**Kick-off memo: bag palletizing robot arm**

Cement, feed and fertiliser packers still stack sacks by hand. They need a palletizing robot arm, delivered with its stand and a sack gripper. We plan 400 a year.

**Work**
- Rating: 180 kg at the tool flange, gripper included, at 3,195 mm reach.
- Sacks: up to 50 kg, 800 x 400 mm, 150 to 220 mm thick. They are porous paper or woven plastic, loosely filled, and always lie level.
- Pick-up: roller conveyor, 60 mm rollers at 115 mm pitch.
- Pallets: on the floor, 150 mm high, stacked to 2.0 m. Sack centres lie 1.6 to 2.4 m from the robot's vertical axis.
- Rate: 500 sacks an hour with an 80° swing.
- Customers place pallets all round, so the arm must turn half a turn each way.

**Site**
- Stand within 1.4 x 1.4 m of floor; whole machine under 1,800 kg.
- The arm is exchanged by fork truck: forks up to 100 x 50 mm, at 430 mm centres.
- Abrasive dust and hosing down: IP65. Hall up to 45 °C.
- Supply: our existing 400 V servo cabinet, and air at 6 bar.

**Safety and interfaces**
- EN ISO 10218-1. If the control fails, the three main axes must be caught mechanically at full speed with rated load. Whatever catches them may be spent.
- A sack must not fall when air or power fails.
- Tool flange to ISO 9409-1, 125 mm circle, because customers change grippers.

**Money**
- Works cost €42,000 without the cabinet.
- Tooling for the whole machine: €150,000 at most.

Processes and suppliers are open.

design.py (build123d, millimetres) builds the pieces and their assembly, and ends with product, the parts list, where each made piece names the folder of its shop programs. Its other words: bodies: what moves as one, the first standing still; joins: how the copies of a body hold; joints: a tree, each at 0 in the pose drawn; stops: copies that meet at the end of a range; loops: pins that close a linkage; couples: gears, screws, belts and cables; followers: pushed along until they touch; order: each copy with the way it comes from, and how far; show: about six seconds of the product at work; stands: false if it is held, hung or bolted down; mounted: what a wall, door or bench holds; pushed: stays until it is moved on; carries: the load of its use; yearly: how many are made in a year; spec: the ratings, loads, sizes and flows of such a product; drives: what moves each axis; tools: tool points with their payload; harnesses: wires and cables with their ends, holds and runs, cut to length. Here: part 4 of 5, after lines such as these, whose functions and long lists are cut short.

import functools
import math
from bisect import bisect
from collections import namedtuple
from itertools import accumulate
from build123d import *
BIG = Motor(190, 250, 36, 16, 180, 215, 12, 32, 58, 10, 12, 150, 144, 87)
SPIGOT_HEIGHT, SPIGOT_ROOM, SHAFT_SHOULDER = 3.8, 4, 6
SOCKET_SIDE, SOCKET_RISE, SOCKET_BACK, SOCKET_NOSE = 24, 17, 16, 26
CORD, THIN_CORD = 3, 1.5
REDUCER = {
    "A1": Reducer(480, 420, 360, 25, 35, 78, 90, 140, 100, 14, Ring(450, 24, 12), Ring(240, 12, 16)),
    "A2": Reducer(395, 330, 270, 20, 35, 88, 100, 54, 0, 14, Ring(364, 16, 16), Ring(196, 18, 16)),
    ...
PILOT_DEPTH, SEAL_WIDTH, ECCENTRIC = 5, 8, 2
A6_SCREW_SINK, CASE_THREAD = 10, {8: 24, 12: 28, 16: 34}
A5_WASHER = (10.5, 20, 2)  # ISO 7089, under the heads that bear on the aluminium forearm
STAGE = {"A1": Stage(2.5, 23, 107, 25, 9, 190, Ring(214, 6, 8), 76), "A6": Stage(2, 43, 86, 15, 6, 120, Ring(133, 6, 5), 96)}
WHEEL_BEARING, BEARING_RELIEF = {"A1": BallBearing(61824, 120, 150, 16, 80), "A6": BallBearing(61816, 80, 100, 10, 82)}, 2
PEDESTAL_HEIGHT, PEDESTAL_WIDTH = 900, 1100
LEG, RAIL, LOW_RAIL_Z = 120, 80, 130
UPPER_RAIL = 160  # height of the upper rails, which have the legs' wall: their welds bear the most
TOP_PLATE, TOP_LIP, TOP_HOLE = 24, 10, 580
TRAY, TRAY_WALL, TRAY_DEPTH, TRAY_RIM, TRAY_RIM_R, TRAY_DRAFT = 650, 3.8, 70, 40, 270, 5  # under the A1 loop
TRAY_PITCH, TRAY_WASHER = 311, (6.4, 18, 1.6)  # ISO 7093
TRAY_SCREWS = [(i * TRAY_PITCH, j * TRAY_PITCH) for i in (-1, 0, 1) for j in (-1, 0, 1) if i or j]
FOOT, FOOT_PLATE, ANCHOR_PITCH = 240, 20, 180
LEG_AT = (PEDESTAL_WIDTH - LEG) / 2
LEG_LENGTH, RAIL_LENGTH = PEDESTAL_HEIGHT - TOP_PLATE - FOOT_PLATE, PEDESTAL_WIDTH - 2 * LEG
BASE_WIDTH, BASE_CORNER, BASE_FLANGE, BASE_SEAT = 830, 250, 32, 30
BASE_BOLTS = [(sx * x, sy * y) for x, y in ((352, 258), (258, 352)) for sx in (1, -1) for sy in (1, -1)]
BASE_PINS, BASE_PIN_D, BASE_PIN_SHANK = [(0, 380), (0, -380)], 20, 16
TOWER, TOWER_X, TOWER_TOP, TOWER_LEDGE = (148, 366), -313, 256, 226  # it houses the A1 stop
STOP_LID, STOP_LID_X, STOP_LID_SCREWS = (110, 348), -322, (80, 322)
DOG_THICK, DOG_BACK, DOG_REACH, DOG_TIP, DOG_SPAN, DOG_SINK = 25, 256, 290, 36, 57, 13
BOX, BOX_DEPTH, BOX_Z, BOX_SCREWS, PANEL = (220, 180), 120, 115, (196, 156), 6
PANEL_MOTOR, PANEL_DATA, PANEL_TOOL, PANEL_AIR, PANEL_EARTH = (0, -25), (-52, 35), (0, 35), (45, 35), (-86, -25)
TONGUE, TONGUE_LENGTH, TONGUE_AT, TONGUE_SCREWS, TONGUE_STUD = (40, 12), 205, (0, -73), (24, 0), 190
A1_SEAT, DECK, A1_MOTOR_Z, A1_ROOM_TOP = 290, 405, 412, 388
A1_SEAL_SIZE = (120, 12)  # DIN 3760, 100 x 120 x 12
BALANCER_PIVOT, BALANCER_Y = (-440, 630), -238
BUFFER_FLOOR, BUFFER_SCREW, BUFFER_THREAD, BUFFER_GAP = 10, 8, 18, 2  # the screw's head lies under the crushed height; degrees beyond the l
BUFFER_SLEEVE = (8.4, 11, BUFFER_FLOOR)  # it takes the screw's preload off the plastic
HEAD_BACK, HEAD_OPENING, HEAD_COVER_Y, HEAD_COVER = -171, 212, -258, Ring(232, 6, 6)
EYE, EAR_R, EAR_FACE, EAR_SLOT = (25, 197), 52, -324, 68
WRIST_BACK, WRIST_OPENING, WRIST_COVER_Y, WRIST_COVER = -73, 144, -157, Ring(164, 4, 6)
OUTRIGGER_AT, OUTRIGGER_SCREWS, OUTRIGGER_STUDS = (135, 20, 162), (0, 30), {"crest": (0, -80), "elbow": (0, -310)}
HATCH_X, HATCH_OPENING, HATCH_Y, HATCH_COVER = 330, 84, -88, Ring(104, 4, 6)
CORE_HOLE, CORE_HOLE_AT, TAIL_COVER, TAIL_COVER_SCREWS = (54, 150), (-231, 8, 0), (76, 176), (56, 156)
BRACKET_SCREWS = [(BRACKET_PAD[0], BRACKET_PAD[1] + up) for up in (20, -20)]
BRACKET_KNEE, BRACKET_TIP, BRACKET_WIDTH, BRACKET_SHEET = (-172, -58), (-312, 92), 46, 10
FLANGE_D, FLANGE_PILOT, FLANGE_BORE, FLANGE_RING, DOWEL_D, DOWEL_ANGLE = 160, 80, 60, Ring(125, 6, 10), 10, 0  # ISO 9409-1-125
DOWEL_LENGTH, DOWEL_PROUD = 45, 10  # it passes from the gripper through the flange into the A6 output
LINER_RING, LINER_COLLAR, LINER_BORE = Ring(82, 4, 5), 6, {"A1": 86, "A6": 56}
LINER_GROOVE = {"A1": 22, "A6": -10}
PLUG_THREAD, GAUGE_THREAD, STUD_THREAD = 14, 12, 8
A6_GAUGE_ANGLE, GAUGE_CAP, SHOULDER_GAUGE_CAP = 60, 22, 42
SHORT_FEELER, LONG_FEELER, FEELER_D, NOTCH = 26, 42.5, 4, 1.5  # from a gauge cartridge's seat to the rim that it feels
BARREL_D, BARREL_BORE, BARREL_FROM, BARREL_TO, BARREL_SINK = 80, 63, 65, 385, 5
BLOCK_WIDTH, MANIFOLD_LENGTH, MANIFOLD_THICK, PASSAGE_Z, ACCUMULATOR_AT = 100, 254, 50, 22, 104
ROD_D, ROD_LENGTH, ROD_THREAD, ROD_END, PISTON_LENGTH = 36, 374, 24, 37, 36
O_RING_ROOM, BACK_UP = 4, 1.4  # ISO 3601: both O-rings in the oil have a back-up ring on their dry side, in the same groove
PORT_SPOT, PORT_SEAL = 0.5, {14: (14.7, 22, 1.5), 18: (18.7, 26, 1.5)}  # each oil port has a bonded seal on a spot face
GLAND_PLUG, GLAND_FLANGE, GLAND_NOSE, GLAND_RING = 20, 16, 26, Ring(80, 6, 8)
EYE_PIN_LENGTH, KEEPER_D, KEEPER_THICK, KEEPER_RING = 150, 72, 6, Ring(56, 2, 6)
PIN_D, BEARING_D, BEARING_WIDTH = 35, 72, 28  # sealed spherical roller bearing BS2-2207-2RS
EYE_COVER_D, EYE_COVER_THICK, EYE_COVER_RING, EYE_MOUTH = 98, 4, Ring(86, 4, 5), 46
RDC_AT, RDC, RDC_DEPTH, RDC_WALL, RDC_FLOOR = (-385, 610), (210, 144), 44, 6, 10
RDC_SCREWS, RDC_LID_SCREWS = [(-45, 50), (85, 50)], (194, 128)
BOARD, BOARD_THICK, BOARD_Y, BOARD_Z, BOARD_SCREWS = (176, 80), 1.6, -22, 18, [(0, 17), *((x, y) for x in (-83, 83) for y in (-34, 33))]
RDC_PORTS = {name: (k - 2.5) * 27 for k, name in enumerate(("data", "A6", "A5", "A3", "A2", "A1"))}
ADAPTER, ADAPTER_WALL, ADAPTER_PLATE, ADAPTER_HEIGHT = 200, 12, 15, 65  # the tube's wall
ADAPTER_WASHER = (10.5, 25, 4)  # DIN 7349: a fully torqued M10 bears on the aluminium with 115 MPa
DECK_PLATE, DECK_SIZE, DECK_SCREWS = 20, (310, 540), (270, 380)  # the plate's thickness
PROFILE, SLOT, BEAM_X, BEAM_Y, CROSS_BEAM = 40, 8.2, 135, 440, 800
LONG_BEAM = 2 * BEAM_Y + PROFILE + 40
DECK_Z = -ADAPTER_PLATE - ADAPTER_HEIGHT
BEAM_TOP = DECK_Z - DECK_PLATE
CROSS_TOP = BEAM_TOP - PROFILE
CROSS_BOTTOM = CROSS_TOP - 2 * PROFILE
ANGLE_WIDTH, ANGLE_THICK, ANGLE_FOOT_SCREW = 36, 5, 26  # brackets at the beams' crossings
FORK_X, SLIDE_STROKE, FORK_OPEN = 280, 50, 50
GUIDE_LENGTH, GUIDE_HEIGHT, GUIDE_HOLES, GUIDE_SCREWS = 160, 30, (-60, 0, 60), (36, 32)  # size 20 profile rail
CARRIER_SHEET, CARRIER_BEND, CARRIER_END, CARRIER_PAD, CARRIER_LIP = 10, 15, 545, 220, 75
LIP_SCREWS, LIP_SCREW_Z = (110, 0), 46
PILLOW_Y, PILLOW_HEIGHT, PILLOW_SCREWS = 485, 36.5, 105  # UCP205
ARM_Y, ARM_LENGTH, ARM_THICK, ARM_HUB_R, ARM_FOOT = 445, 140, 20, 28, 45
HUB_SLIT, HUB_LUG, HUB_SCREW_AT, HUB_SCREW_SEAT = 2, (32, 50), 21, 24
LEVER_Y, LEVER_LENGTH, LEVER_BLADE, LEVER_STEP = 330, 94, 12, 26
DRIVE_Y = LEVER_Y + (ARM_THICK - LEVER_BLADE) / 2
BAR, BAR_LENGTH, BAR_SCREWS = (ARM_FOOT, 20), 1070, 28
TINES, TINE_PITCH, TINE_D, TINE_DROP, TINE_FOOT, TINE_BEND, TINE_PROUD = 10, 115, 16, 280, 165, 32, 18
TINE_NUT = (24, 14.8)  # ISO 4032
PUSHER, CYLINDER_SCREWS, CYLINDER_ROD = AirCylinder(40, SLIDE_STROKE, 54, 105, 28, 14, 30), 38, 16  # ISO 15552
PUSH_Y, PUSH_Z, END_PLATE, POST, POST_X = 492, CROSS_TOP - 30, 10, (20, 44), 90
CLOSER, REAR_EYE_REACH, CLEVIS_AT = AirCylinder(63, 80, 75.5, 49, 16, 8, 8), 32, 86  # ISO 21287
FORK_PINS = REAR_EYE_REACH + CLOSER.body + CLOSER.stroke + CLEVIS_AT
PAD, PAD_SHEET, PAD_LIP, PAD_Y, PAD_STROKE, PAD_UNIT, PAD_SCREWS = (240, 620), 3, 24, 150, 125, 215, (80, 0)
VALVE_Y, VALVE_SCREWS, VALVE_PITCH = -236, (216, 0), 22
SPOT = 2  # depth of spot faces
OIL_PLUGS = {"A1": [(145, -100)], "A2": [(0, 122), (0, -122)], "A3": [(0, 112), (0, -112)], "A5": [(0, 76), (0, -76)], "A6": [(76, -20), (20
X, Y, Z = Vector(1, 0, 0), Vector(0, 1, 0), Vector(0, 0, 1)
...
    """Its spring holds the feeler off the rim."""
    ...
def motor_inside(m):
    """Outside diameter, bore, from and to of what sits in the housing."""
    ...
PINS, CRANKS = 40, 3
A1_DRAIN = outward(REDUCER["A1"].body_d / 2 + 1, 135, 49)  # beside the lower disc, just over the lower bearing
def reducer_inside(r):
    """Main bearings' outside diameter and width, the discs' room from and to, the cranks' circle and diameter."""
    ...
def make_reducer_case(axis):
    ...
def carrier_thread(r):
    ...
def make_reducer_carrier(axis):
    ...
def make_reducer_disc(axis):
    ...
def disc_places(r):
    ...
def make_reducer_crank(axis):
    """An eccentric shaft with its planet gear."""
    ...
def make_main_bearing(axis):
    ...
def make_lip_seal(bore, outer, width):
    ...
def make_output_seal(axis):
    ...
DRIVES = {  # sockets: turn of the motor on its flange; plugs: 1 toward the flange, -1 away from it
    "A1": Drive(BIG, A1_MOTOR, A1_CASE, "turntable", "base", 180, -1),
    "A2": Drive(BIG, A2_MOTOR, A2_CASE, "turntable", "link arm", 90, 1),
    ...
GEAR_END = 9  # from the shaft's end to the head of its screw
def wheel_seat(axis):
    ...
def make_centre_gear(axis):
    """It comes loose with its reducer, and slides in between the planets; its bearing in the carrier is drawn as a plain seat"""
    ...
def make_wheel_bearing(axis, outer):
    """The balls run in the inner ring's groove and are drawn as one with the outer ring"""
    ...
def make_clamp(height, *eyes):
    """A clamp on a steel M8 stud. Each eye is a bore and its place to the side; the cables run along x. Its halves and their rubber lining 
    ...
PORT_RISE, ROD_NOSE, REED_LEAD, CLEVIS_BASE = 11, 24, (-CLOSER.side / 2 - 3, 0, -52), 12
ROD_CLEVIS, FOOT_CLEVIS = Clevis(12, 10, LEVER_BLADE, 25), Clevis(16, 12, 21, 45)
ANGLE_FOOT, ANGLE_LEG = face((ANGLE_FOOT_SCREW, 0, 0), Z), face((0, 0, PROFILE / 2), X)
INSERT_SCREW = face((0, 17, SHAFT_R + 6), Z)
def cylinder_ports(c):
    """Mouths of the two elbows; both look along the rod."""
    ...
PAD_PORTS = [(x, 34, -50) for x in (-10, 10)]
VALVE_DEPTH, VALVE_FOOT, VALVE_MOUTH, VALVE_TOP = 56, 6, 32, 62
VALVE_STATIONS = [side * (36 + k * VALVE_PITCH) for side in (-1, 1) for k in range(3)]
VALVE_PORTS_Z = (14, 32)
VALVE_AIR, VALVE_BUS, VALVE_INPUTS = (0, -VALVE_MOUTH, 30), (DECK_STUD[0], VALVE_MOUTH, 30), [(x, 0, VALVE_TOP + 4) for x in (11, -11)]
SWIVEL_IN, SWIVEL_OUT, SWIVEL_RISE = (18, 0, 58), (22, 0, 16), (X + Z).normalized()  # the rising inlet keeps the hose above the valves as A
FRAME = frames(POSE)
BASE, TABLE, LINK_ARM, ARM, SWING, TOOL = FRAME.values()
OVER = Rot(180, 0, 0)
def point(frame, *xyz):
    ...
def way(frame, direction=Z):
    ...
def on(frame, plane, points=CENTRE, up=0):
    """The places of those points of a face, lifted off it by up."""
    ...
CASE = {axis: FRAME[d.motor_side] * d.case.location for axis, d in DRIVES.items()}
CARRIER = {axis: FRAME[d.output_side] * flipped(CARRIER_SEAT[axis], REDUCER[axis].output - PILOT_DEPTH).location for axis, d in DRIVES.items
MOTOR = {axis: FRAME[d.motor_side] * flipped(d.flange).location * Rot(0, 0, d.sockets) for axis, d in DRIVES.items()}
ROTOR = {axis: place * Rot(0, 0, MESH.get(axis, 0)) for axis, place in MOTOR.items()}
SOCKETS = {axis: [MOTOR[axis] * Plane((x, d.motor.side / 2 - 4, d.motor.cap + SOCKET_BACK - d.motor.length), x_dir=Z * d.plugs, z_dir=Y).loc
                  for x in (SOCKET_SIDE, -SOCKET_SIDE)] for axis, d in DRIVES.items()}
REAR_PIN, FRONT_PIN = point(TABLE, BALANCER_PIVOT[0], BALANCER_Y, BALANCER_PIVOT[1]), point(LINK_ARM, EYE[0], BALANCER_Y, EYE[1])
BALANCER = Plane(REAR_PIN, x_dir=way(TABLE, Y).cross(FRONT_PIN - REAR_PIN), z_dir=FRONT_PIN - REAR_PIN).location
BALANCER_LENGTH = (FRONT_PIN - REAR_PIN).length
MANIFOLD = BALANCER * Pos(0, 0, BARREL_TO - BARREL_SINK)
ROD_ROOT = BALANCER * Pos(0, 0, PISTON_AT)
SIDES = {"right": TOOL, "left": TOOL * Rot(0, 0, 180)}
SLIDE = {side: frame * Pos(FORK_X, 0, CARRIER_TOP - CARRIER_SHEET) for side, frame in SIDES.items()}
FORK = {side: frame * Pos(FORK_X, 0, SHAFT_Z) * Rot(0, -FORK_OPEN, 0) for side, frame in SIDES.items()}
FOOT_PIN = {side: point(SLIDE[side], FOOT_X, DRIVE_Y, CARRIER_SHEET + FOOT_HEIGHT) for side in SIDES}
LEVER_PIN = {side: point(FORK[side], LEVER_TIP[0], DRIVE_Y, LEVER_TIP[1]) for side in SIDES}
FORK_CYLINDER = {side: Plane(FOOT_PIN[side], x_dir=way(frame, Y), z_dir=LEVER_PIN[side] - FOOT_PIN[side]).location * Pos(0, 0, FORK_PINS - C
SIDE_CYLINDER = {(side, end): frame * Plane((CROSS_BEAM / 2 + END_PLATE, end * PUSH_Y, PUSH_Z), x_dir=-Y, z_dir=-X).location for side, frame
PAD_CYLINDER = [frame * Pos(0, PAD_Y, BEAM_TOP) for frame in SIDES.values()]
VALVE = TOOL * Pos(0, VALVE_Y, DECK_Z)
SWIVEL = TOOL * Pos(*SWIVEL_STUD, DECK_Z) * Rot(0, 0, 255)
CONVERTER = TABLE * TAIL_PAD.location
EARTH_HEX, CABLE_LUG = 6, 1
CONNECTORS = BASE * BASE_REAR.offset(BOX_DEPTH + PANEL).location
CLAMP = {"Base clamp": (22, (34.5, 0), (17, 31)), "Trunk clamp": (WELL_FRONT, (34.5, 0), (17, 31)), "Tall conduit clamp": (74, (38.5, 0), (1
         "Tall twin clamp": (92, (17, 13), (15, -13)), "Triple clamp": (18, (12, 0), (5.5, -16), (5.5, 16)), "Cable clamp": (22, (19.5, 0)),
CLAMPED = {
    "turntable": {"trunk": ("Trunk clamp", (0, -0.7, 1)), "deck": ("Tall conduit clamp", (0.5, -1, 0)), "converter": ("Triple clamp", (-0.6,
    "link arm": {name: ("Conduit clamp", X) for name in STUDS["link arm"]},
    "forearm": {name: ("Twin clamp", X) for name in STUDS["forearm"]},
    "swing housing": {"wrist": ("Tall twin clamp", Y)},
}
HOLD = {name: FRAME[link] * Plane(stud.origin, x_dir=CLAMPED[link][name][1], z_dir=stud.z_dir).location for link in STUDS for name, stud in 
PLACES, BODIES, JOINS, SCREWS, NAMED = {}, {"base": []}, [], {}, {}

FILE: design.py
def copies(piece, body_name, places):
    places = places if isinstance(places, list) else [places]
    names = [f"{piece}-{len(PLACES.setdefault(piece, [])) + k + 1}" for k in range(len(places))]
    PLACES[piece] += places
    BODIES.setdefault(body_name, []).extend(names)
    return names


def last(piece):
    return f"{piece}-{len(PLACES[piece])}"


def step(names, source=None, travel=60):
    return {"put": names, "from": source, "travel": travel} if source is not None else {"put": names}


def put(piece, body_name, places, source=Z, travel=60):
    """source is the way it comes from, in the frame of its first place."""
    first = places[0] if isinstance(places, list) else places
    return step(copies(piece, body_name, places), None if source is None else way(first, source), travel)


def screws(d, length, body_name, places, deep=0):
    SCREWS[f"Screw M{d}x{length}"] = f"ISO4762 M{d}x{length}"
    return put(f"Screw M{d}x{length}", body_name, places, travel=length + 2 + deep)


def lock_nuts(d, body_name, places):
    return put(f"Lock nut M{d}", body_name, places, Z, 22)


def group(name, steps, source, travel):
    return [{"group": name, "steps": steps}, step([f"@{name}"], source, travel)]


def joined(done, other, how):
    JOINS.extend([name, other, how] for name in done["put"])
    return done


def pedestal_steps():
    """MAG fillet welds all round."""
    quarters = [Rot(0, 0, 90 * k) for k in range(4)]
    steps = [put("Foot", "base", [q * Pos(LEG_AT, LEG_AT, 0) for q in quarters], None), put("Leg", "base", [q * Pos(LEG_AT, LEG_AT, FOOT_PLATE) * Rot(0, 0, 180) for q in quarters])]
    JOINS.extend([f"Leg-{k}", other, "weld"] for k in range(1, 5) for other in (f"Foot-{k}", "Top plate-1"))
    for piece, z in (("Rail", LOW_RAIL_Z), ("Upper rail", PEDESTAL_HEIGHT - TOP_PLATE - UPPER_RAIL / 2)):
        for k, q in enumerate(quarters):
            rail = put(piece, "base", q * Plane((-RAIL_LENGTH / 2, LEG_AT, z), x_dir=-Z, z_dir=X).location, Y, 150)
            steps.append(joined(joined(rail, f"Leg-{k + 1}", "weld"), f"Leg-{(k + 1) % 4 + 1}", "weld"))
    JOINS.extend([f"Upper rail-{k}", "Top plate-1", "weld"] for k in range(1, 5))
    return steps + [put("Top plate", "base", BASE)] + [joined(put(pin, "base", BASE * Pos(*at)), "Top plate-1", "press") for pin, at in zip(("Round pin", "Flatted pin"), BASE_PINS)]


def reducer_steps(axis):
    """The reducer goes into its seat on the motor's side. A hollow axis's centre gear first stands alone on the press for its bearing, takes its wheel, and is lowered into the reducer."""
    r, d, case, carrier = REDUCER[axis], DRIVES[axis], CASE[axis], CARRIER[axis]
    _, _, _, z1, circle, _ = reducer_inside(r)
    unit = (copies(f"{axis} reducer case", d.motor_side, case) + copies(f"{axis} main bearing", d.motor_side, [case * Pos(0, 0, z) for z in (-r.spigot, z1)])
            + copies(f"{axis} output seal", d.motor_side, case * Pos(0, 0, r.case - SEAL_WIDTH)) + copies(f"{axis} reducer carrier", d.output_side, carrier)
            + copies(f"{axis} cycloid disc", d.output_side, [carrier * place for place in disc_places(r)])
            + copies(f"{axis} crankshaft", d.output_side, [carrier * Pos(*polar(circle, 120 * k)) for k in range(CRANKS)]))
    steps = [step(unit), {**put(f"{axis} case O-ring", d.motor_side, case * Pos(0, 0, -8), -Z, r.spigot + 40)}]
    if axis in STAGE:
        stage, wheel = STAGE[axis], case * Pos(0, 0, wheel_seat(axis)) * OVER
        journal = case * Pos(0, 0, -WHEEL_BEARING[axis].depth) * OVER
        rings = copies(f"{axis} wheel bearing inner ring", f"{axis} wheel", journal) + copies(f"{axis} wheel bearing outer ring", d.motor_side, journal)
        gear = [put(f"{axis} centre gear", f"{axis} wheel", case, None), step(rings, way(journal), 30), put(f"{axis} wheel", f"{axis} wheel", wheel),
                screws(stage.ring.screw, {8: 30, 5: 20}[stage.ring.screw], f"{axis} wheel", on(wheel, level(stage.width - stage.dish), around(stage.ring)))]
        JOINS.append([rings[0], last(f"{axis} centre gear"), "press"])
        steps += group(f"{axis} centre gear", gear, way(journal), 60)
    grip = r.flange - A6_SCREW_SINK * (axis == "A6")
    places = [p for p in around(r.case_ring) if axis != "A1" or p not in DOG_SCREWS]
    return group(f"{axis} reducer", steps, way(case), 180) + [screws(r.case_ring.screw, stock_length(grip + CASE_THREAD[r.case_ring.screw] - 2), d.motor_side, on(case, level(grip), places))]


def stock_length(most):
    return max(n for n in (10, 12, 16, *range(20, 75, 5)) if n <= most)


def output_screws(axis):
    r, link, grip = REDUCER[axis], DRIVES[axis].output_side, CARRIER_WALL[axis] - PILOT_DEPTH - SPOT
    washers = [put("Wrist washer", link, on(CARRIER[axis], level(r.output + grip), output_places(axis)))] if axis == "A5" else []
    grip += A5_WASHER[2] * len(washers)
    return washers + [screws(r.carrier_ring.screw, stock_length(grip + carrier_thread(r) - 1), link, on(CARRIER[axis], level(r.output + grip), output_places(axis)), 240 * (axis == "A2"))]


def motor_steps(axis):
    """The pinion is keyed and screwed to the shaft, then the motor goes onto its spigot; a helical pinion winds into mesh."""
    d, place, rotor, spinning = DRIVES[axis], MOTOR[axis], ROTOR[axis], f"{axis} rotor"
    m, size = d.motor, "Main" if d.motor is BIG else "Wrist"
    inside = motor_inside(m)
    unit = NAMED[f"{axis} motor"] = copies(f"{size} motor stator", d.motor_side, place * Pos(0, 0, inside["stator"][2])) + copies(f"{size} motor rotor", spinning, rotor)
    NAMED[f"{axis} sockets"] = copies(f"{size} motor socket", d.motor_side, SOCKETS[axis])
    unit = unit + copies(f"{size} motor housing", d.motor_side, place) + NAMED[f"{axis} sockets"]
    for name in ("front bearing", "rear bearing", "brake", "resolver"):
        unit += copies(f"{size} motor {name.split()[-1]}", d.motor_side, place * Pos(0, 0, inside[name][2]))
    unit += copies(f"{size} motor seal", d.motor_side, place * Pos(0, 0, SPIGOT_HEIGHT) * OVER)
    steps = [step(unit), put(f"{size} motor O-ring", d.motor_side, place * Pos(0, 0, SPIGOT_ROOM - 1.2), Z, 80)]
    if axis in STAGE:
        steps += [put(f"{axis} pinion", spinning, rotor, Z, 80), put("End cap" if m is BIG else "Pinion washer", spinning, rotor * Pos(0, 0, m.reach + 1))]
    else:
        steps += [put(f"{axis} input gear", spinning, rotor, Z, 80)]
    head = {"A1": 1 + KEEPER_THICK, "A6": 4}.get(axis, GEAR_END)
    steps += [screws(m.end_screw, stock_length(head + 2.3 * m.end_screw), spinning, rotor * Pos(0, 0, m.reach + head))]
    built, set_down = group(f"{axis} motor", steps, way(place, -Z), 300)
    if axis in STAGE:
        moves = [(0, 0, STAGE[axis].width + 3), (0, 0, 60), (0, 40 * (axis == "A1"), 210)]  # the A1 motor comes in clear of the clamp on the tail
        set_down = {"put": set_down["put"], "path": [way(FRAME[d.motor_side], move) for move in moves], "lead": 360 / twist(axis, STAGE[axis].pinion, 1), "at": place.position}
    return [built, set_down, screws(m.screw, stock_length(m.flange + 1.7 * m.screw), d.motor_side, on(FRAME[d.motor_side], d.flange, around(motor_ring(m)), m.flange))]


def clamp_step(name, size, link, place):
    done = put(size, link, place, Z, 10)
    HOLD[name], NAMED[name] = place, last(size)
    return done


def fitting_steps(link, *axes):
    """Oil plugs and cable clamps of a link."""
    frame, seats = FRAME[link], {"A1": level(DECK - SPOT), "A2": A2_MOTOR, "A3": A3_MOTOR, "A5": A5_MOTOR, "A6": A6_DECK.offset(-2 * SPOT)}
    steps = [put("Oil plug", link, on(frame, seats[axis], OIL_PLUGS[axis]), Z, 20) for axis in axes]
    return steps + [clamp_step(name, size, link, HOLD[name]) for name, (size, _) in CLAMPED[link].items()]


def buffer_steps(piece, link, seats):
    steps = []
    for seat in seats:
        steps += [put(piece, link, on(FRAME[link], seat), Z, 20), put("Buffer sleeve", link, on(FRAME[link], seat), Z, 65),
                  screws(BUFFER_SCREW, 25, link, on(FRAME[link], seat, up=BUFFER_FLOOR), 50)]
    return steps


def gauge_steps():
    special = {"A2": "Shoulder gauge cartridge", "A6": "Long gauge cartridge"}
    return [put(special.get(axis, "Gauge cartridge"), link, on(FRAME[link], seat, up=1), Z, feeler + 2) for axis, (link, seat, feeler) in GAUGES.items()]

def column_steps():
    track, lid = BASE * TRACK_FLOOR.location, BASE * Pos(STOP_LID_X, 0, TOWER_TOP)
    steps = [put("Base", "base", BASE), put("Base washer", "base", on(BASE, level(BASE_SEAT), BASE_BOLTS)), put("Base bolt", "base", on(BASE, level(BASE_SEAT + 4), BASE_BOLTS), Z, 70),
             joined(put("Base liner", "base", on(BASE, A1_LINER)), "Base-1", "press"), put("Base liner O-ring", "base", on(BASE, A1_LINER, up=LINER_GROOVE["A1"]), Z, 220),
             put("Earth bolt", "base", on(BASE, BASE_EARTH), Z, 20), lock_nuts(8, "base", on(BASE, BASE_EARTH, up=EARTH_HEX + CABLE_LUG)),
             *buffer_steps("Buffer", "base", A1_BUFFERS), put("Stop finger", "stop finger", track, Z, 80), put("Stop lid", "base", lid), screws(8, 20, "base", on(lid, level(KEEPER_THICK), corners(STOP_LID_SCREWS)))]
    dog = CASE["A1"] * Pos(0, 0, REDUCER["A1"].flange)
    table = [put("Turntable", "turntable", TABLE, None), joined(put("Liner seal", "turntable", TABLE * Pos(0, 0, A1_ROOM_TOP), -Z, 130), "Turntable-1", "press"),
             *fitting_steps("turntable", "A1", "A2"), *buffer_steps("Buffer", "turntable", A2_BUFFERS),
             *[put("Taper plug", "turntable", on(TABLE, port), Z, 20) for port in A1_PORTS], *reducer_steps("A1"), put("Oil plug", "turntable", on(CASE["A1"], A1_DRAIN), Z, 20),
             put("Stop dog", "turntable", dog), screws(12, 70, "turntable", on(dog, level(DOG_THICK - DOG_SINK), DOG_SCREWS))]
    return steps + group("turntable", table, Z, 260) + output_screws("A1")


def arm_steps():
    link = [put("Link arm", "link arm", LINK_ARM, None), *fitting_steps("link arm")]
    steps = reducer_steps("A2") + group("link arm", link, way(TABLE, -Y), 330) + output_screws("A2")
    fore = [put("Forearm", "forearm", ARM, None), *buffer_steps("Elbow buffer", "forearm", A3_BUFFERS), *cover_steps("Hatch cover", "forearm", HATCH_LID, HATCH_COVER),
            put("Tail cover", "forearm", on(ARM, TAIL_LID)), screws(5, 12, "forearm", on(ARM, TAIL_LID, corners(TAIL_COVER_SCREWS), COVER_SHEET)), *fitting_steps("forearm", "A3"), *reducer_steps("A3"),
            put("Outrigger", "forearm", on(ARM, OUTRIGGER_PAD)), screws(8, 20, "forearm", on(ARM, OUTRIGGER_PAD, corners(OUTRIGGER_SCREWS), BRACKET_SHEET))]
    fore += [clamp_step(name, size, "forearm", ARM * OUTRIGGER_PAD.location * Pos(*OUTRIGGER_STUDS[name], BRACKET_SHEET) * Rot(0, 0, turn))
             for name, size, turn in (("elbow", "Conduit clamp", 55), ("crest", "Cable clamp", 90))]
    steps += group("forearm", fore, way(TABLE, Y), 150) + output_screws("A3")
    bracket = SWING * BRACKET_SEAT.location
    flange = [put("Tool flange", "flange", TOOL, None), joined(put("Flange dowel", "flange", TOOL * Pos(*DOWEL_AT[0], -DOWEL_PROUD), -Z), "Tool flange-1", "press"),
              joined(put("Flange seal", "flange", TOOL * Pos(0, 0, FLANGE_TOP) * OVER, -Z), "Tool flange-1", "press"), put("Flange O-ring", "flange", TOOL * Pos(0, 0, FLANGE_LEDGE + 0.4 * CORD))]
    liner = [put("Wrist liner", "swing housing", on(SWING, A6_DECK), None), put("Wrist liner O-ring", "swing housing", on(SWING, A6_DECK, up=LINER_GROOVE["A6"]), -Z, 170)]
    wrist = [put("Swing housing", "swing housing", SWING, None), *fitting_steps("swing housing", "A5", "A6"), *reducer_steps("A6"), *reducer_steps("A5"),
             *group("wrist liner", liner, way(SWING), 180), screws(5, 12, "swing housing", on(SWING, A6_DECK, around(LINER_RING), LINER_COLLAR)),
             *group("tool flange", flange, way(TOOL, -Z), 60), screws(8, 25, "flange", on(TOOL, level(FLANGE_SINK, -1), output_places("A6"))),
             put("Hose bracket", "swing housing", bracket), screws(8, 20, "swing housing", on(bracket, level(BRACKET_SHEET), BRACKET_SCREWS))]
    wrist += [clamp_step(name, "Hose clamp", "swing housing", bracket * Pos(*BRACKET_STUDS[name]) * Rot(0, 0, turn) * OVER) for name, turn in (("knee", 145), ("tip", 190))]
    steps += group("wrist", wrist, way(TABLE, Y), 120) + output_screws("A5")
    return steps + cover_steps("Elbow cover", "link arm", HEAD_LID, HEAD_COVER) + cover_steps("Wrist cover", "forearm", WRIST_LID, WRIST_COVER)


def cover_steps(piece, link, seat, ring):
    return [put(piece, link, on(FRAME[link], seat)), screws(ring.screw, 12, link, on(FRAME[link], seat, around(ring), COVER_SHEET))]


def bearing_steps(at, inner_body, outer_body, eye, nipple):
    centre = BALANCER * Pos(0, 0, at)
    place = centre * face((0, -BEARING_WIDTH / 2, 0), Y).location
    names = copies("Eye bearing inner ring", inner_body, place) + copies("Eye bearing outer ring", outer_body, place)
    JOINS.append([names[1], eye, "press"])
    return [step(names, way(TABLE, -Y)), put("Eye cover", outer_body, on(centre, EYE_COVER_SEAT)),
            screws(EYE_COVER_RING.screw, 12, outer_body, on(centre, EYE_COVER_SEAT, around(EYE_COVER_RING), EYE_COVER_THICK)), put("Grease nipple", outer_body, on(centre, nipple), Z, 10)]


def seal_step(piece, body_name, frame, seal, lips):
    """lips: 1 or -1, the way along the rod that they look."""
    return put(piece, body_name, on(frame, level(seal.start + seal.width / 2, lips)), Z * lips)


def strip_step(piece, body_name, frame, *seals):
    """Guide strip is cut from the roll and laid round its groove."""
    return {**put(piece, body_name, [frame * Pos(0, 0, seal.start) for seal in seals], None), "in_place": "wound"}


def port_steps(piece, thread, *seats):
    places = [MANIFOLD * seat.offset(-PORT_SPOT).location for seat in seats]
    return [put(f"Port seal M{thread}", "balancer barrel", places, Z, 10), put(piece, "balancer barrel", [place * Pos(0, 0, PORT_SEAL[thread][2]) for place in places], Z, 20)]


def balancer_steps():
    """Eye, barrel and manifold are welded, then honed; the rod goes in with piston and gland on it. It is filled once it is pinned."""
    barrel, rod, gland = "balancer barrel", "balancer rod", MANIFOLD * Pos(0, 0, MANIFOLD_THICK)
    piston, boss, ear = ROD_ROOT * Pos(0, 0, -PISTON_LENGTH), TABLE * TAIL_BOSS.location, LINK_ARM * EAR.location
    sealed = [put("Gland", barrel, gland, None), put("Barrel back-up ring", barrel, gland * Pos(0, 0, GLAND_GROOVE.start + O_RING_ROOM), -Z),
              put("Barrel O-ring", barrel, gland * Pos(0, 0, GLAND_GROOVE.start + O_RING_ROOM / 2), -Z),
              seal_step("Buffer seal", barrel, gland, BUFFER_SEAL, -1), seal_step("Rod seal", barrel, gland, ROD_SEAL, -1), put("Wiper", barrel, gland * Pos(0, 0, WIPER.start)),
              strip_step("Rod guide strip", barrel, gland, ROD_GUIDE)]
    ringed = [put("Piston", rod, piston, None), put("Piston back-up ring", rod, piston * Pos(0, 0, PISTON_GROOVE.start)),
              put("Piston O-ring", rod, piston * Pos(0, 0, PISTON_GROOVE.start + BACK_UP + O_RING_ROOM / 2)), seal_step("Piston seal", rod, piston, PISTON_SEAL, 1),
              strip_step("Piston guide strip", rod, piston, *PISTON_GUIDES)]
    plunger = [put("Piston rod", rod, ROD_ROOT, None), *group("piston", ringed, way(BALANCER, -Z), 80), put("Piston nut", rod, piston * OVER), *group("gland", sealed, way(BALANCER), 320)]
    steps = [put("Rear eye", barrel, BALANCER, None), joined(put("Barrel", barrel, BALANCER * Pos(0, 0, BARREL_FROM)), "Rear eye-1", "weld"),
             joined(put("Manifold", barrel, MANIFOLD), "Barrel-1", "weld"), *group("plunger", plunger, way(BALANCER), 240),
             screws(8, 30, barrel, on(gland, level(GLAND_FLANGE), around(GLAND_RING))), *port_steps("Accumulator", ACCUMULATOR_THREAD, *ACCUMULATOR_PORTS),
             *port_steps("Bursting plug", PLUG_THREAD, PASSAGE_ENDS[0]), *port_steps("Port plug", PLUG_THREAD, PASSAGE_ENDS[1]), *port_steps("Pressure gauge", PLUG_THREAD, GAUGE_PORT),
             put("Breather", barrel, on(BALANCER, BREATHER_PORT), Z, 20), put("Rod washer", rod, ROD_ROOT * Pos(0, 0, ROD_LENGTH)), put("Rod eye", rod, BALANCER * Pos(0, 0, BALANCER_LENGTH)),
             *bearing_steps(0, "turntable", barrel, "Rear eye-1", NIPPLES["rear"]), *bearing_steps(BALANCER_LENGTH, "link arm", rod, "Rod eye-1", NIPPLES["rod"]),
             *[put("Eye spacer", "link arm", on(LINK_ARM, face((EYE[0], BALANCER_Y + end * BEARING_WIDTH / 2, EYE[1]), Y * end))) for end in (1, -1)]]
    built, swung_in = group("balancer", steps, way(TABLE, -Y), 260)
    return [joined(put("Pivot pin", "turntable", boss, Z, 80), "Turntable-1", "press"), screws(16, 45, "turntable", on(TABLE, TAIL_BOSS_BACK)),
            built, {**swung_in, "turn": {"at": REAR_PIN, "axis": way(TABLE, -Y), "angle": 20}},
            put("End cap", "turntable", boss * Pos(0, 0, BEARING_AT + BEARING_WIDTH)), screws(12, 25, "turntable", boss * Pos(0, 0, BEARING_AT + BEARING_WIDTH + KEEPER_THICK)),
            put("Eye pin", "link arm", ear, Z, 180), screws(6, 16, "link arm", on(ear, level(KEEPER_THICK), around(KEEPER_RING)))]


def electric_steps():
    posts, lid = [(x, y + BOARD_Y) for x, y in BOARD_SCREWS], RDC_DEPTH + LID_SPACER[2]
    tongue, tray, under = CONNECTORS * Pos(*TONGUE_AT, -PANEL - TONGUE_LENGTH), BASE * Pos(0, 0, -TOP_PLATE), level(-TRAY_WALL, -1)
    panel = [put("Connector panel", "base", CONNECTORS * Pos(0, 0, -PANEL), None), put("Power socket", "base", CONNECTORS * Pos(*PANEL_MOTOR)),
             screws(4, 10, "base", on(CONNECTORS, level(4), corners(MOTOR_SOCKET_SCREWS, PANEL_MOTOR))),
             *[put(piece, "base", CONNECTORS * Pos(*at)) for piece, at in (("Data socket", PANEL_DATA), ("Tool socket", PANEL_TOOL), ("Air inlet", PANEL_AIR), ("Earth bolt", PANEL_EARTH))],
             lock_nuts(8, "base", CONNECTORS * Pos(*PANEL_EARTH, EARTH_HEX)), lock_nuts(8, "base", CONNECTORS * Pos(*PANEL_EARTH, -PANEL - CABLE_LUG) * OVER),
             put("Clamp tongue", "base", tongue, -Z), screws(6, 20, "base", on(CONNECTORS, Plane.XY, corners(TONGUE_SCREWS, TONGUE_AT))), clamp_step("base", "Base clamp", "base", tongue * TONGUE_SEAT.location)]
    return [put("Converter box", "turntable", CONVERTER, Z, 20), put("Sealing washer", "turntable", on(CONVERTER, level(RDC_FLOOR), RDC_SCREWS)),
            screws(6, 20, "turntable", on(CONVERTER, level(RDC_FLOOR + 1), RDC_SCREWS)),
            put("Cable gland", "turntable", on(CONVERTER, RDC_WALL_FACE, [(x, 0) for x in RDC_PORTS.values()])), put("Standoff", "turntable", on(CONVERTER, level(RDC_FLOOR), posts)),
            put("Converter board", "turntable", CONVERTER * Pos(0, BOARD_Y, BOARD_Z)), screws(3, 6, "turntable", on(CONVERTER, level(BOARD_Z + BOARD_THICK), posts)),
            put("Connector box", "base", on(BASE, BASE_REAR)), *group("connector panel", panel, way(CONNECTORS), TONGUE_LENGTH + 20), screws(8, 140, "base", on(CONNECTORS, Plane.XY, corners(BOX_SCREWS))),
            put("Loop tray", "base", tray, -Z, 80), put("Tray washer", "base", on(tray, under, TRAY_SCREWS), Z, 20), screws(6, 16, "base", on(tray, under, TRAY_SCREWS, TRAY_WASHER[2])),
            put("Converter gasket", "turntable", CONVERTER * Pos(0, 0, RDC_DEPTH)), put("Lid spacer", "turntable", on(CONVERTER, level(RDC_DEPTH), corners(RDC_LID_SCREWS))),
            put("Converter lid", "turntable", CONVERTER * Pos(0, 0, lid)), screws(4, 16, "turntable", on(CONVERTER, level(lid + PANEL), corners(RDC_LID_SCREWS)))]


def crossings(frame, size, centre, flank):
    """The places of the brackets at two crossings, on one flank of the long beams."""
    return [frame * Pos(x + flank * PROFILE / 2, y, CROSS_TOP) * Rot(0, 0, 90 - 90 * flank) for x, y in corners(size, centre)]


def frame_steps():
    """The gripper's frame. The adapter is TIG welded: first the tube to the deck, from both sides and right through; the seam's bevels are left off"""
    adapter = [put("Deck plate", "flange", TOOL * Pos(0, 0, DECK_Z), None), joined(put("Adapter tube", "flange", TOOL * Pos(0, 0, DECK_Z)), "Deck plate-1", "weld"),
               joined(put("Adapter plate", "flange", TOOL), "Adapter tube-1", "weld")]
    steps = [{"group": "adapter", "steps": adapter}, step(["@adapter"])]
    for side, frame in SIDES.items():
        nuts = corners((0, DECK_SCREWS[1]), (BEAM_X, 0))
        beam = [put("Long beam", "flange", frame * Pos(BEAM_X, 0, BEAM_TOP - PROFILE / 2) * Rot(90, 0, 0), None),
                put("Slot nut M8", "flange", [p * Rot(0, 0, 90) for p in on(frame, level(BEAM_TOP - SLOT_LIP), nuts)], X, LONG_BEAM)]
        for flank in (1, -1):
            brackets = crossings(frame, (0, 2 * BEAM_Y), (BEAM_X, 0), flank)
            legs = [bracket * ANGLE_LEG.location for bracket in brackets]
            beam += [put("Slot nut M8", "flange", [leg * Pos(0, 0, -SLOT_LIP) for leg in legs], X, LONG_BEAM), put("Angle bracket", "flange", brackets, X),
                     screws(8, 16, "flange", [leg * Pos(0, 0, ANGLE_THICK) for leg in legs])]
        steps += group(f"{side} long beam", beam, way(TOOL, -Z), 40) + [screws(8, 30, "flange", on(frame, level(DECK_Z), nuts))]
    for side, frame in SIDES.items():
        feet = [bracket * ANGLE_FOOT.location for flank in (1, -1) for bracket in crossings(frame, (2 * BEAM_X, 0), (0, BEAM_Y), flank)]
        rails = [frame * Pos(x, BEAM_Y, CROSS_BOTTOM) * OVER for x in (GUIDE_X, -GUIDE_X)]
        beam = [put("Cross beam", "flange", frame * Plane((0, BEAM_Y, CROSS_TOP - PROFILE), x_dir=Y, z_dir=X).location, None),
                put("Slot nut M8", "flange", [foot * Pos(0, 0, -SLOT_LIP) for foot in feet], X, CROSS_BEAM),
                put("Slot nut M5", "flange", [rail * Pos(x, 0, -SLOT_LIP) for rail in rails for x in GUIDE_HOLES], X, CROSS_BEAM)]
        for rail, out, slide in zip(rails, (1, -1), (side, *(s for s in SIDES if s != side))):
            beam += [put("Guide rail", "flange", rail), screws(5, 20, "flange", [rail * Pos(x, 0, 9) for x in GUIDE_HOLES]),
                     put("Guide block", f"{slide} slide", rail * Pos(out * SLIDE_STROKE / 2, 0, 0), X * out, 110)]
        steps += group(f"{side} cross beam", beam, way(TOOL, -Z), 40) + [screws(8, 16, "flange", [foot * Pos(0, 0, ANGLE_THICK) for foot in feet])]
    return steps


def fork_steps(side):
    frame, slide, fork, sliding, swinging = SIDES[side], SLIDE[side], FORK[side], f"{side} slide", f"{side} fork"
    under, foot = level(0, -1), slide * Pos(FOOT_X, DRIVE_Y, CARRIER_SHEET)
    carrier = [put("Carrier", sliding, slide, None), put("Push post", sliding, on(slide, level(CARRIER_SHEET), corners((0, 2 * PUSH_Y), (POST_X, 0)))),
               screws(8, 25, sliding, on(slide, under, both_ends(POST_SCREWS, POST_X, PUSH_Y))), *[screws(8, 12, sliding, on(slide, lip, corners(LIP_SCREWS))) for lip in CARRIER_LIPS]]
    steps = group(f"{side} carrier", carrier, way(TOOL, -Z), 120) + [screws(5, 16, sliding, on(slide, under, both_ends(GUIDE_SCREWS, 0, BEAM_Y)))]
    for end in (1, -1):
        place = SIDE_CYLINDER[side, end]
        plate = frame * Plane((CROSS_BEAM / 2 + END_PLATE / 2, end * PUSH_Y, PUSH_Z), x_dir=Y * end, z_dir=X * end).location
        NAMED[side, end] = copies("Side cylinder", "flange", place) + copies("Side cylinder rod", sliding, place)
        unit = [step(NAMED[side, end]), step(copies("End plate", "flange", plate), way(place), 80), screws(6, 25, "flange", on(place, level(END_PLATE), corners((CYLINDER_SCREWS, CYLINDER_SCREWS))))]
        steps += group(f"{side} cylinder {end}", unit, way(frame, X), 80)
        steps += [screws(8, 25, "flange", on(frame, Plane.YZ.offset(CROSS_BEAM / 2 + END_PLATE), corners((0, PROFILE), (end * BEAM_Y, CROSS_TOP - PROFILE))))]
    bar = fork * Pos(0, 0, -ARM_LENGTH)
    comb = [put("Fork shaft", swinging, fork, None)]
    for piece, slit, (_, y) in zip(("Fork lever", "Fork arm", "Fork arm"), (LEVER_SLIT, ARM_SLIT, ARM_SLIT), KEY_PLACES):
        hub = fork * Pos(0, y, 0)
        comb += [put("Fork key", swinging, on(hub, KEY_SEAT), Z, 20), joined(put(piece, swinging, hub, Y * math.copysign(1, y), 220), last("Fork shaft"), "clamp"),
                 screws(8, 45, swinging, on(hub, slit, [(HUB_SCREW_AT, 0)], HUB_SCREW_SEAT))]
    comb += [joined(put("Lever bush", swinging, on(fork * Pos(0, LEVER_Y, 0), LEVER_FLAT, up=-LEVER_BLADE), Z, 30), last("Fork lever"), "press"),
             put("Tine bar", swinging, bar, -Z), screws(8, 35, swinging, on(bar, level(-BAR[1], -1), both_ends((BAR_SCREWS, 0), 0, ARM_Y)))]
    for k, place in enumerate(TINE_PLACES):
        tine = [put("Tine", swinging, bar * Pos(*place, TINE_PROUD), None), put("Tine nut", swinging, bar * Pos(*place, -BAR[1] - TINE_NUT[1]))]
        comb += group(f"{side} tine {k + 1}", tine, way(bar, -Z), 60)
    comb.append(put("Tine nut", swinging, on(bar, Plane.XY, TINE_PLACES), Z, 22))
    for end in (1, -1):
        insert = fork * Pos(0, end * PILLOW_Y, 0) * Rot(0, 90 + FORK_OPEN, 0) * Rot(0, 0, 90 - 90 * end)
        comb += [step(copies("Pillow block", sliding, slide * Pos(0, end * PILLOW_Y, 0) * OVER) + copies("Pillow insert", swinging, insert), way(fork, Y * end)),
                 put("Set screw", swinging, on(insert, INSERT_SCREW), Z, 10)]
    bolts = both_ends((PILLOW_SCREWS, 0), 0, PILLOW_Y)
    steps += group(f"{side} fork", comb, way(TOOL, -Z), 140) + [screws(10, 40, sliding, on(slide, level(-15, -1), bolts)), lock_nuts(10, sliding, on(slide, level(CARRIER_SHEET), bolts))]
    out = (LEVER_PIN[side] - FOOT_PIN[side]).length - FORK_PINS
    NAMED[side] = copies("Fork cylinder", f"{side} barrel", FORK_CYLINDER[side]) + copies("Fork cylinder rod", f"{side} rod", FORK_CYLINDER[side] * Pos(0, 0, out))
    rear, front = foot * face((0, 0, FOOT_HEIGHT), -Y).location, FORK_CYLINDER[side] * face((0, 0, CLEVIS_AT + out), -X).location
    drive = [step(NAMED[side]), put("Clevis foot", sliding, foot, -Z, 80), *pin_steps("Foot pin", FOOT_CLEVIS, sliding, rear)]
    return steps + [*group(f"{side} fork drive", drive, way(frame, -X), 700), screws(8, 35, sliding, on(foot, level(CLEVIS_BASE), corners(FOOT_SCREWS))),
                    lock_nuts(8, sliding, on(foot, level(-CARRIER_SHEET, -1), corners(FOOT_SCREWS))), *pin_steps("Clevis pin", ROD_CLEVIS, f"{side} rod", front)]


def pin_steps(piece, size, body_name, middle):
    return [put(piece, body_name, middle * Pos(0, 0, size.width / 2), Z, size.width + 22), lock_nuts(size.thread, body_name, middle * Pos(0, 0, -size.width / 2) * OVER)]


def gripper_steps():
    steps = frame_steps() + fork_steps("right") + fork_steps("left")
    for k, place in enumerate(PAD_CYLINDER):
        NAMED["pad", k] = copies("Pad cylinder", "flange", place) + copies("Pad rods", "pad", place)
        steps += [step(NAMED["pad", k], way(TOOL, -Z), 200), screws(8, 35, "flange", on(place, level(DECK_PLATE), corners(PAD_SCREWS)))]
    pad = BEAM_TOP - PAD_UNIT - PAD_SHEET
    steps += [put("Press pad", "pad", TOOL * Pos(0, 0, pad) * Rot(0, 0, 90), -Z), screws(8, 12, "pad", on(TOOL, level(pad, -1), both_ends(PAD_SCREWS, 0, PAD_Y))),
              put("Valve terminal", "flange", VALVE), screws(5, 16, "flange", on(VALVE, level(VALVE_FOOT), corners(VALVE_SCREWS))),
              clamp_step("valve", "Lead clamp", "flange", TOOL * Pos(*DECK_STUD, DECK_Z) * Rot(0, 0, -90)),
              put("Air swivel", "flange", SWIVEL), put("Centring ring", "flange", TOOL * Pos(0, 0, -6))]
    under, ring = level(-ADAPTER_PLATE, -1), around(FLANGE_RING)
    return group("gripper", steps, way(TOOL, -Z), 60) + [put("Adapter washer", "flange", on(TOOL, under, ring)), screws(10, 35, "flange", on(TOOL, under, ring, ADAPTER_WASHER[2]))]


ORDER = pedestal_steps() + column_steps() + arm_steps() + gauge_steps() + [s for axis in DRIVES for s in motor_steps(axis)] + balancer_steps() + gripper_steps() + electric_steps()

# ================================================================ Harnesses
# Supplies, all from the controller's cabinet, which is left out; its two-channel stop circuit cuts the amplifiers and drops the brakes:
#   3 x 400 V from five servo amplifiers, power socket: A1 to A3 are rated 16 A but held to 14 A rms by the amplifiers, 39 A at peak, on 40 A contacts and 4 mm2;
#     A5 and A6 take 6.5 A, 13 A at peak, on 16 A contacts and 0.75 mm2; each motor cable has its earth, on a contact that makes first
#   earth: 16 mm2 from the cabinet to the stud on the panel; the power socket earths that stud and one on the base
#   24 V 5 A from the brake outputs, power socket: 1 A to each brake, in its motor cable
#   24 V 0.5 A, data socket: converter board J1, fuse F1; J2 to J6 excite and read the resolver and Pt1000 of A6, A5, A3, A2 and A1
#   24 V 0.5 A with IO-Link, tool socket: valve terminal, whose two inputs read the forks' reed switches
#   air at 6 bar, air inlet: valve terminal, and from there the eight cylinders; the pad presses with 1.5 bar.
#   If air or current fails, the check valve and the double-solenoid valves keep the forks shut.
#   If a hose tears, the check valve on each fork cylinder does.
DATA_PINS = {1: "+24V", 2: "GND", 4: "RX+", 5: "TX+", 6: "+24V", 7: "GND", 9: "RX-", 10: "TX-"}  # an empty column parts supply and data
PAIR_COLOURS = ("white", "green", "grey", "blue", "brown", "yellow", "pink", "red")
MOTOR_CORES = (("U", "1", "black"), ("V", "2", "brown"), ("W", "6", "grey"), ("PE", "3", "green-yellow"), ("BRAKE+", "4", "red"), ("BRAKE-", "5", "blue"))
RESOLVER_SOCKET = ("10", "2", "12", "9", "7", "1", "11", "8")
CONDUIT, PALE_SLEEVE = "conduit 29", "white sleeve"


def resolver_pins(axis):
    return ("EXC+", "VMID", "VMID", "GND", "EXC-", f"{axis}_SIN", f"{axis}_COS", f"{axis}_TEMP")


def via(frame, *places):
    return [point(frame, *p) for p in places]


def end(copy, kind, frame, at, out, **words):
    return {"on": copy, "by": kind, "at": point(frame, *at), "out": way(frame, out), **words}


def eyes(k, *clamps):
    """The holds that eye k of those clamps gives."""
    sizes = {name: CLAMP[NAMED[name].split("-")[0]] for name in clamps}
    return {name: {"by": NAMED[name], "at": point(HOLD[name], 0, size[k + 1][1], size[0]), "along": way(HOLD[name], X)} for name, size in sizes.items()}


def glands(*ports):
    return {f"{port} gland": {"by": f"Cable gland-{list(RDC_PORTS).index(port) + 1}", "at": on(CONVERTER, RDC_WALL_FACE, [(RDC_PORTS[port], 0)], 8)[0].position,
                              "along": way(CONVERTER, Y)} for port in ports}


def headers(*ports):
    return {f"{port} header": {"board": "Converter board-1", "ref": f"J{list(RDC_PORTS).index(port) + 1}", "fitted_in_place": True, "keyed": "by its own gland"} for port in ports}


def plugs(kind, *axes):
    """Power on the first socket of a motor, the resolver on its second."""
    k = kind == "resolver"
    return {f"{axis} {kind}": end(NAMED[f"{axis} sockets"][k], f"M23 {12 if k else 6}", SOCKETS[axis][k], (SOCKET_NOSE, 0, SOCKET_RISE), X, keyed="by length") for axis in axes}


def bulkhead(piece, kind, place, depth, **words):
    return end("Connector panel-1", kind, CONNECTORS, (*place, -depth), -Z, drawn=f"{piece}-1", fitted_in_place=True, **words)


def motor_cable(axis):
    size, amps = (4, 16) if DRIVES[axis].motor is BIG else (0.75, 6.5)
    first = len(MOTOR_CORES) * list(DRIVES).index(axis) + 1
    return {"kind": f"6x{size} screened robot cable", "from": "power", "to": f"{axis} power",
            "cores": [[net if net == "PE" else f"{axis}_{net}", str(first + k), pin, colour, (amps, amps, amps, 0, 1, 1)[k]] for k, (net, pin, colour) in enumerate(MOTOR_CORES)]}


def resolver_cable(axis):
    return {"kind": "8x0.14 screened twisted pair robot cable", "from": f"{axis} header", "to": f"{axis} resolver",
            "cores": [[net, str(k + 1), RESOLVER_SOCKET[k], PAIR_COLOURS[k], 0.05] for k, net in enumerate(resolver_pins(axis))]}


def over_converter(port):
    """Over the box, down through its gland and onto the board."""
    x = RDC_PORTS[port]
    return [point(CONVERTER, x - 45, 190 + x / 3, 12), f"{port} gland", 55, f"{port} header"]


def resolver_harness(axis, holds, route):
    return {"name": f"{axis} resolver cable", "after": "@connector panel", "ends": plugs("resolver", axis) | headers(axis), "holds": holds | glands(axis),
            "runs": [[f"{axis} resolver", *route, *over_converter(axis)]], "cables": [resolver_cable(axis)]}


def hose(name, start, finish, route, kind="yellow PU hose", d=6, holds=None):
    return {"name": name, "ends": {"a": start, "b": finish}, "holds": holds or {}, "runs": [["a", *route, "b"]], "cables": [{"kind": kind, "d": d, "from": "a", "to": "b"}]}


ARM_CLAMPS, OUTER_AXES = ("base", "trunk", "deck", "converter", "link 1", "link 2", "link 3", "elbow", "arm 1", "arm 2", "wrist"), ("A3", "A5", "A6")
HARNESSES = [
    {"name": "Motor harness", "after": "@connector panel",
     "ends": {"power": bulkhead("Power socket", "heavy-duty 32", PANEL_MOTOR, PANEL + 6, amps=40), "earth": end("Earth bolt-2", "ring M8", CONNECTORS, (*PANEL_EARTH, -PANEL), Y),
              "base earth": end("Earth bolt-1", "ring M8", BASE * BASE_EARTH.location, (0, 0, EARTH_HEX), -X, after="Connector box-1"),
              **plugs("power", *DRIVES), **plugs("resolver", *OUTER_AXES), **headers(*OUTER_AXES)},
     "holds": eyes(0, *ARM_CLAMPS, "crest") | glands(*OUTER_AXES),
     "runs": [["power", 187, "base"], ["power", 172, *via(CONNECTORS, (-30, -5, -50), (-78, 20, -25)), "earth"],
              ["power", 400, *via(CONNECTORS, (30, 0, -90), (78, 45, -90), (88, 20, -35), (62, -55, -50)), "base earth"],
              # the A1 loop lies greased in its tray and takes the swing as twist, 130 degrees a metre each way
              {"via": ["base", 1400, *via(BASE, (-245, 25, 50), (-140, 100, -15), (0, 165, -70), (165, 95, -72), (175, -65, -35), (50, -90, 70), (0, -20, 190), (0, 0, 330)), "trunk"], "cover": "spiral"},
              ["trunk", 605, *via(TABLE, (-10, -65, 560), (-30, -30, 700), (-65, 30, 785), (-120, 90, 780)), "A1 power"],
              ["trunk", 545, *via(TABLE, (-15, -55, 540), (-10, 0, 625), (70, 80, 650), (175, 110, 651)), "A2 power"],
              ["trunk", 190, *via(TABLE, (5, -100, 480)), "deck"],
              {"via": ["deck", 410, *via(TABLE, (-5, -122, 500), (-50, -115, 570), (-170, -115, 630)), "converter"], "cover": "braid"},
              *[["converter", length, *over_converter(axis)] for axis, length in zip(OUTER_AXES, (320, 285, 250))],
              {"via": ["deck", 885, *via(TABLE, (110, -350, 505), (240, -415, 610), (450, -412, 780)), "link 1", 375, "link 2", 297, "link 3",
                       730, *via(LINK_ARM, (1230, -380, 30), (1400, -430, 50)), "elbow"], "cover": CONDUIT},
              ["elbow", 250, *via(ARM, (160, -190, 196)), "crest"],
              ["crest", 420, *via(ARM, (150, 70, 180), (160, 125, 90), (130, 150, -5)), "A3 power"], ["crest", 360, *via(ARM, (135, 80, 178), (125, 140, 100)), "A3 resolver"],
              {"via": ["elbow", 500, *via(ARM, (270, -180, 150), (400, -145, 40)), "arm 1", 406, "arm 2", 605, *via(ARM, (1120, -215, 15), (1290, -220, 70)), "wrist"], "cover": "grey braid"},
              *[["wrist", length, *via(SWING, (160, 60, 35), (105, 125, 60)), f"A5 {kind}"] for kind, length in (("power", 320), ("resolver", 370))],
              *[["wrist", length, *via(SWING, (190, 60, -5)), f"A6 {kind}"] for kind, length in (("power", 205), ("resolver", 240))]],
     "wires": [["PE", "power.31", "earth.1", "4 mm2 green-yellow flex"], ["PE", "power.32", "base earth.1", "4 mm2 green-yellow flex"]],
     "cables": [motor_cable(axis) for axis in DRIVES] + [resolver_cable(axis) for axis in OUTER_AXES]},
    resolver_harness("A1", {}, [520, *via(TABLE, (-240, 70, 810))]),
    resolver_harness("A2", eyes(2, "converter"), [660, *via(TABLE, (200, 135, 699), (60, 80, 690), (-30, -70, 660), (-130, -115, 650)), "converter", 365]),
    {"name": "Data and tool harness", "after": "@connector panel",
     "ends": {"data": bulkhead("Data socket", "M23 9", PANEL_DATA, 8), "tool": bulkhead("Tool socket", "M12 5", PANEL_TOOL, 8),
              "air": end("Air inlet-1", "fitting", CONNECTORS, (*PANEL_AIR, -8), -Z, after="Air inlet-1"), **headers("data"),
              "bus": end("Valve terminal-1", "M12 5", VALVE, VALVE_BUS, Y, fitted_in_place=True), "swivel": end("Air swivel-1", "fitting", SWIVEL, SWIVEL_IN, SWIVEL_RISE)},
     "holds": eyes(1, *ARM_CLAMPS) | eyes(0, "knee", "tip", "valve") | glands("data"),
     "runs": [["data", 215, "base"], ["tool", 215, "base"], ["air", 230, "base"],
              {"via": ["base", 1280, *via(BASE, (-250, 55, 60), (-140, 115, 20), (0, 170, -25), (155, 95, -35), (165, -40, 0), (65, -55, 95), (22, 10, 200), (0, 28, 330)), "trunk"], "cover": "spiral"},
              ["trunk", 415, *via(TABLE, (-30, -80, 545), (-110, -115, 575), (-200, -115, 620)), "converter", 280, *over_converter("data")],
              {"via": ["trunk", 225, *via(TABLE, (20, -90, 512)), "deck", 865, *via(TABLE, (130, -335, 515), (235, -410, 645), (430, -412, 805)), "link 1", 375, "link 2", 297, "link 3",
                       740, *via(LINK_ARM, (1230, -400, 70), (1420, -480, 40)), "elbow", 520, *via(ARM, (260, -160, 180), (400, -145, 70)), "arm 1", 406, "arm 2",
                       625, *via(ARM, (1120, -225, 45), (1300, -230, 100)), "wrist"], "cover": PALE_SLEEVE},
              # the arch loops back to the middle of the gripper, so that A6 keeps its whole range
              {"via": ["wrist", 390, *via(SWING, (205, 15, 15), (255, 25, 5), (285, -30, -10), (270, -130, -45)), "knee", 156, *via(SWING, (264, -250, 22)), "tip",
                       1300, *via(TOOL, (-400, -60, 290), (-440, -300, 110), (-370, -460, -70), (-200, -380, -30)), "swivel"], "cover": "white conduit 12"},
              ["wrist", 895, *via(SWING, (220, 10, 0), (278, 0, -60), (280, 0, -220)), *via(TOOL, (20, -25, -40), (70, -20, -55), (60, 55, -60), (-20, 72, -60), (-65, 10, -55), (-15, -55, -50)), "valve", 38, "bus"]],
     "cables": [{"kind": "8x0.14 screened twisted pair robot cable", "from": "data", "to": "data header",
                 "cores": [[net, str(k + 1), str(pin), PAIR_COLOURS[k], 0.25 if k % 4 < 2 else 0.03] for k, (pin, net) in enumerate(DATA_PINS.items())]},
                {"kind": "3x0.25 robot cable", "from": "tool", "to": "bus", "cores": [["L+", "1", "1", "brown", 0.4], ["L-", "3", "3", "blue", 0.4], ["C/Q", "4", "4", "black", 0.02]]},
                {"kind": "white PU hose", "d": 10, "from": "air", "to": "swivel"}]},
    hose("Valve air hose", end("Air swivel-1", "fitting", SWIVEL, SWIVEL_OUT, X), end("Valve terminal-1", "fitting", VALVE, VALVE_AIR, -Y),
         [460, *via(TOOL, (-170, -220, -40), (-130, -330, -15), (-40, -360, -25))], "white PU hose", 10),
]


FORK_HOSES, PAD_HOSES, REED_CABLES = {"right": (790, 720), "left": (375, 300)}, {"right": (745, 765), "left": (210, 235)}, {"right": 965, "left": 465}


def valve_port(x, y, k):
    return end("Valve terminal-1", "fitting", VALVE, (x, y * VALVE_MOUTH, VALVE_PORTS_Z[k]), Y * y)


for n, (side, s) in enumerate(zip(SIDES, (1, -1))):
    pad_x, fork_x, side_x = (s * abs(x) for x in VALVE_STATIONS[:3])
    for k in range(2):
        lift = 14 * k
        for y in (1, -1):
            tie = {"tie": {"tie": f"Long beam-{n + 1}", "at": point(TOOL, s * (BEAM_X - 7 + lift), 350 - lift, BEAM_TOP + 3.5), "along": way(TOOL, Y)}} if y > 0 else {}
            past = [595, *via(TOOL, (s * 140, -90, lift - 66), (s * 146, 200, lift - 66)), "tie", (355, 490)[k]] if tie else [(455, 580)[k], point(TOOL, s * 110, -340, lift - 58)]
            HARNESSES.append(hose(f"Side hose {side} {'rear' if y > 0 else 'front'} {k + 1}", valve_port(side_x, y, k),
                                  end(NAMED[side, s * y][0], "fitting", SIDE_CYLINDER[side, s * y], cylinder_ports(PUSHER)[k], Z),
                                  [*past, *via(TOOL, (s * 210, y * 430, lift - 72), (s * (330 + 90 * k), y * 488, 2 * lift - 112))], holds=tie))
        past = [(125, -100, lift - 66), (128, 150, lift - 66)] if s > 0 else [(-70 + 10 * k, -310, lift - 60)]
        HARNESSES.append(hose(f"Fork hose {side} {k + 1}", valve_port(fork_x, s, k), end(NAMED[side][0], "fitting", FORK_CYLINDER[side], cylinder_ports(CLOSER)[k], Z),
                              [FORK_HOSES[side][k], *via(TOOL, *past), *via(SIDES[side], *([(170, 310, -70), (240, 330, -105)], [(95, 300, -70), (100, 345, -115)])[k])]))
        past = [(110, -115, lift - 66), (112, 110, lift - 66)] if s > 0 else []
        HARNESSES.append(hose(f"Pad hose {side} {k + 1}", valve_port(pad_x, s, k), end(NAMED["pad", n][0], "fitting", PAD_CYLINDER[n], PAD_PORTS[k], Y),
                              [PAD_HOSES[side][k], *via(TOOL, *past), *via(SIDES[side], (25, 305 + lift, -85), (PAD_PORTS[k][0], 260, -125))]))
    past = [(60, -170, 10), (135, -90, -35), (135, 150, -35)] if s > 0 else [(-10, -280, 60)]
    HARNESSES.append({"name": f"Reed cable {side}",
                      "ends": {"input": end("Valve terminal-1", "M8 3", VALVE, VALVE_INPUTS[n], Z, keyed="by length"), "reed": end(NAMED[side][0], "lead", FORK_CYLINDER[side], REED_LEAD, -Z)},
                      "runs": [["input", REED_CABLES[side], *via(TOOL, *past), *via(SIDES[side], (10, 300, -60), (-10, 265, -150), (50, 280, -195)), "reed"]],
                      "cables": [{"kind": "3x0.14 robot cable", "from": "input", "to": "reed",
                                  "cores": [["L+", "1", "1", "brown", 0.02], ["L-", "3", "2", "blue", 0.02], [f"{side} shut", "2", "3", "black", 0.01]]}]})


def placed(name, piece):
    return [place * piece for place in PLACES[name]]


if __name__ == "__main__":
    assembly = Compound(children=[
        *placed("Foot", make_foot()),  # Foot
        *placed("Leg", make_leg()),  # Leg
        *placed("Rail", make_rail()),  # Rail
        *placed("Upper rail", make_upper_rail()),  # Upper rail
        *placed("Top plate", make_top_plate()),  # Top plate
        *placed("Round pin", make_round_pin()),  # Round pin
        *placed("Flatted pin", make_flatted_pin()),  # Flatted pin
        *placed("Base", make_base()),  # Base
        *placed("Base washer", make_ring(25, 44, 4)),  # Base washer
        *placed("Base bolt", make_hex_stud(24, 60, 36, 15)),  # Base bolt
        *placed("Base liner", make_base_liner()),  # Base liner
        *placed("Base liner O-ring", make_oring(95)),  # Base liner O-ring
        *placed("Trunk clamp", make_clamp(*CLAMP["Trunk clamp"])),  # Trunk clamp
        *placed("Earth bolt", make_hex_stud(8, 16, 13, EARTH_HEX, top=(8, 26))),  # Earth bolt
        *placed("Lock nut M8", make_lock_nut(8)),  # Lock nut M8
        *placed("Stop finger", make_stop_finger()),  # Stop finger
        *placed("Stop lid", make_stop_lid()),  # Stop lid
        *placed("Turntable", make_turntable()),  # Turntable
        *placed("Liner seal", make_lip_seal(REDUCER["A1"].bore - 0.2, *A1_SEAL_SIZE)),  # Liner seal
        *placed("Oil plug", make_hex_stud(PLUG_THREAD, 10, 17, 7)),  # Oil plug
        *placed("Taper plug", make_taper_plug()),  # Taper plug
        *placed("Gauge cartridge", make_gauge_cartridge(SHORT_FEELER, GAUGE_CAP)),  # Gauge cartridge
        *placed("Long gauge cartridge", make_gauge_cartridge(LONG_FEELER, GAUGE_CAP)),  # Long gauge cartridge
        *placed("Shoulder gauge cartridge", make_gauge_cartridge(LONG_FEELER, SHOULDER_GAUGE_CAP)),  # Shoulder gauge cartridge
        *placed("Tall conduit clamp", make_clamp(*CLAMP["Tall conduit clamp"])),  # Tall conduit clamp
        *placed("Triple clamp", make_clamp(*CLAMP["Triple clamp"])),  # Triple clamp
        *placed("Buffer", make_buffer()),  # Buffer
        *placed("Buffer sleeve", make_ring(*BUFFER_SLEEVE)),  # Buffer sleeve
        *placed("A1 reducer case", make_reducer_case("A1")),  # A1 reducer case
        *placed("A1 main bearing", make_main_bearing("A1")),  # A1 main bearing
        *placed("A1 output seal", make_output_seal("A1")),  # A1 output seal
        *placed("A1 reducer carrier", make_reducer_carrier("A1")),  # A1 reducer carrier
        *placed("A1 cycloid disc", make_reducer_disc("A1")),  # A1 cycloid disc
        *placed("A1 crankshaft", make_reducer_crank("A1")),  # A1 crankshaft
        *placed("A1 case O-ring", make_oring(REDUCER["A1"].body_d - 5.5)),  # A1 case O-ring
        *placed("A1 centre gear", make_centre_gear("A1")),  # A1 centre gear
        *placed("A1 wheel bearing inner ring", make_wheel_bearing("A1", False)),  # A1 wheel bearing inner ring
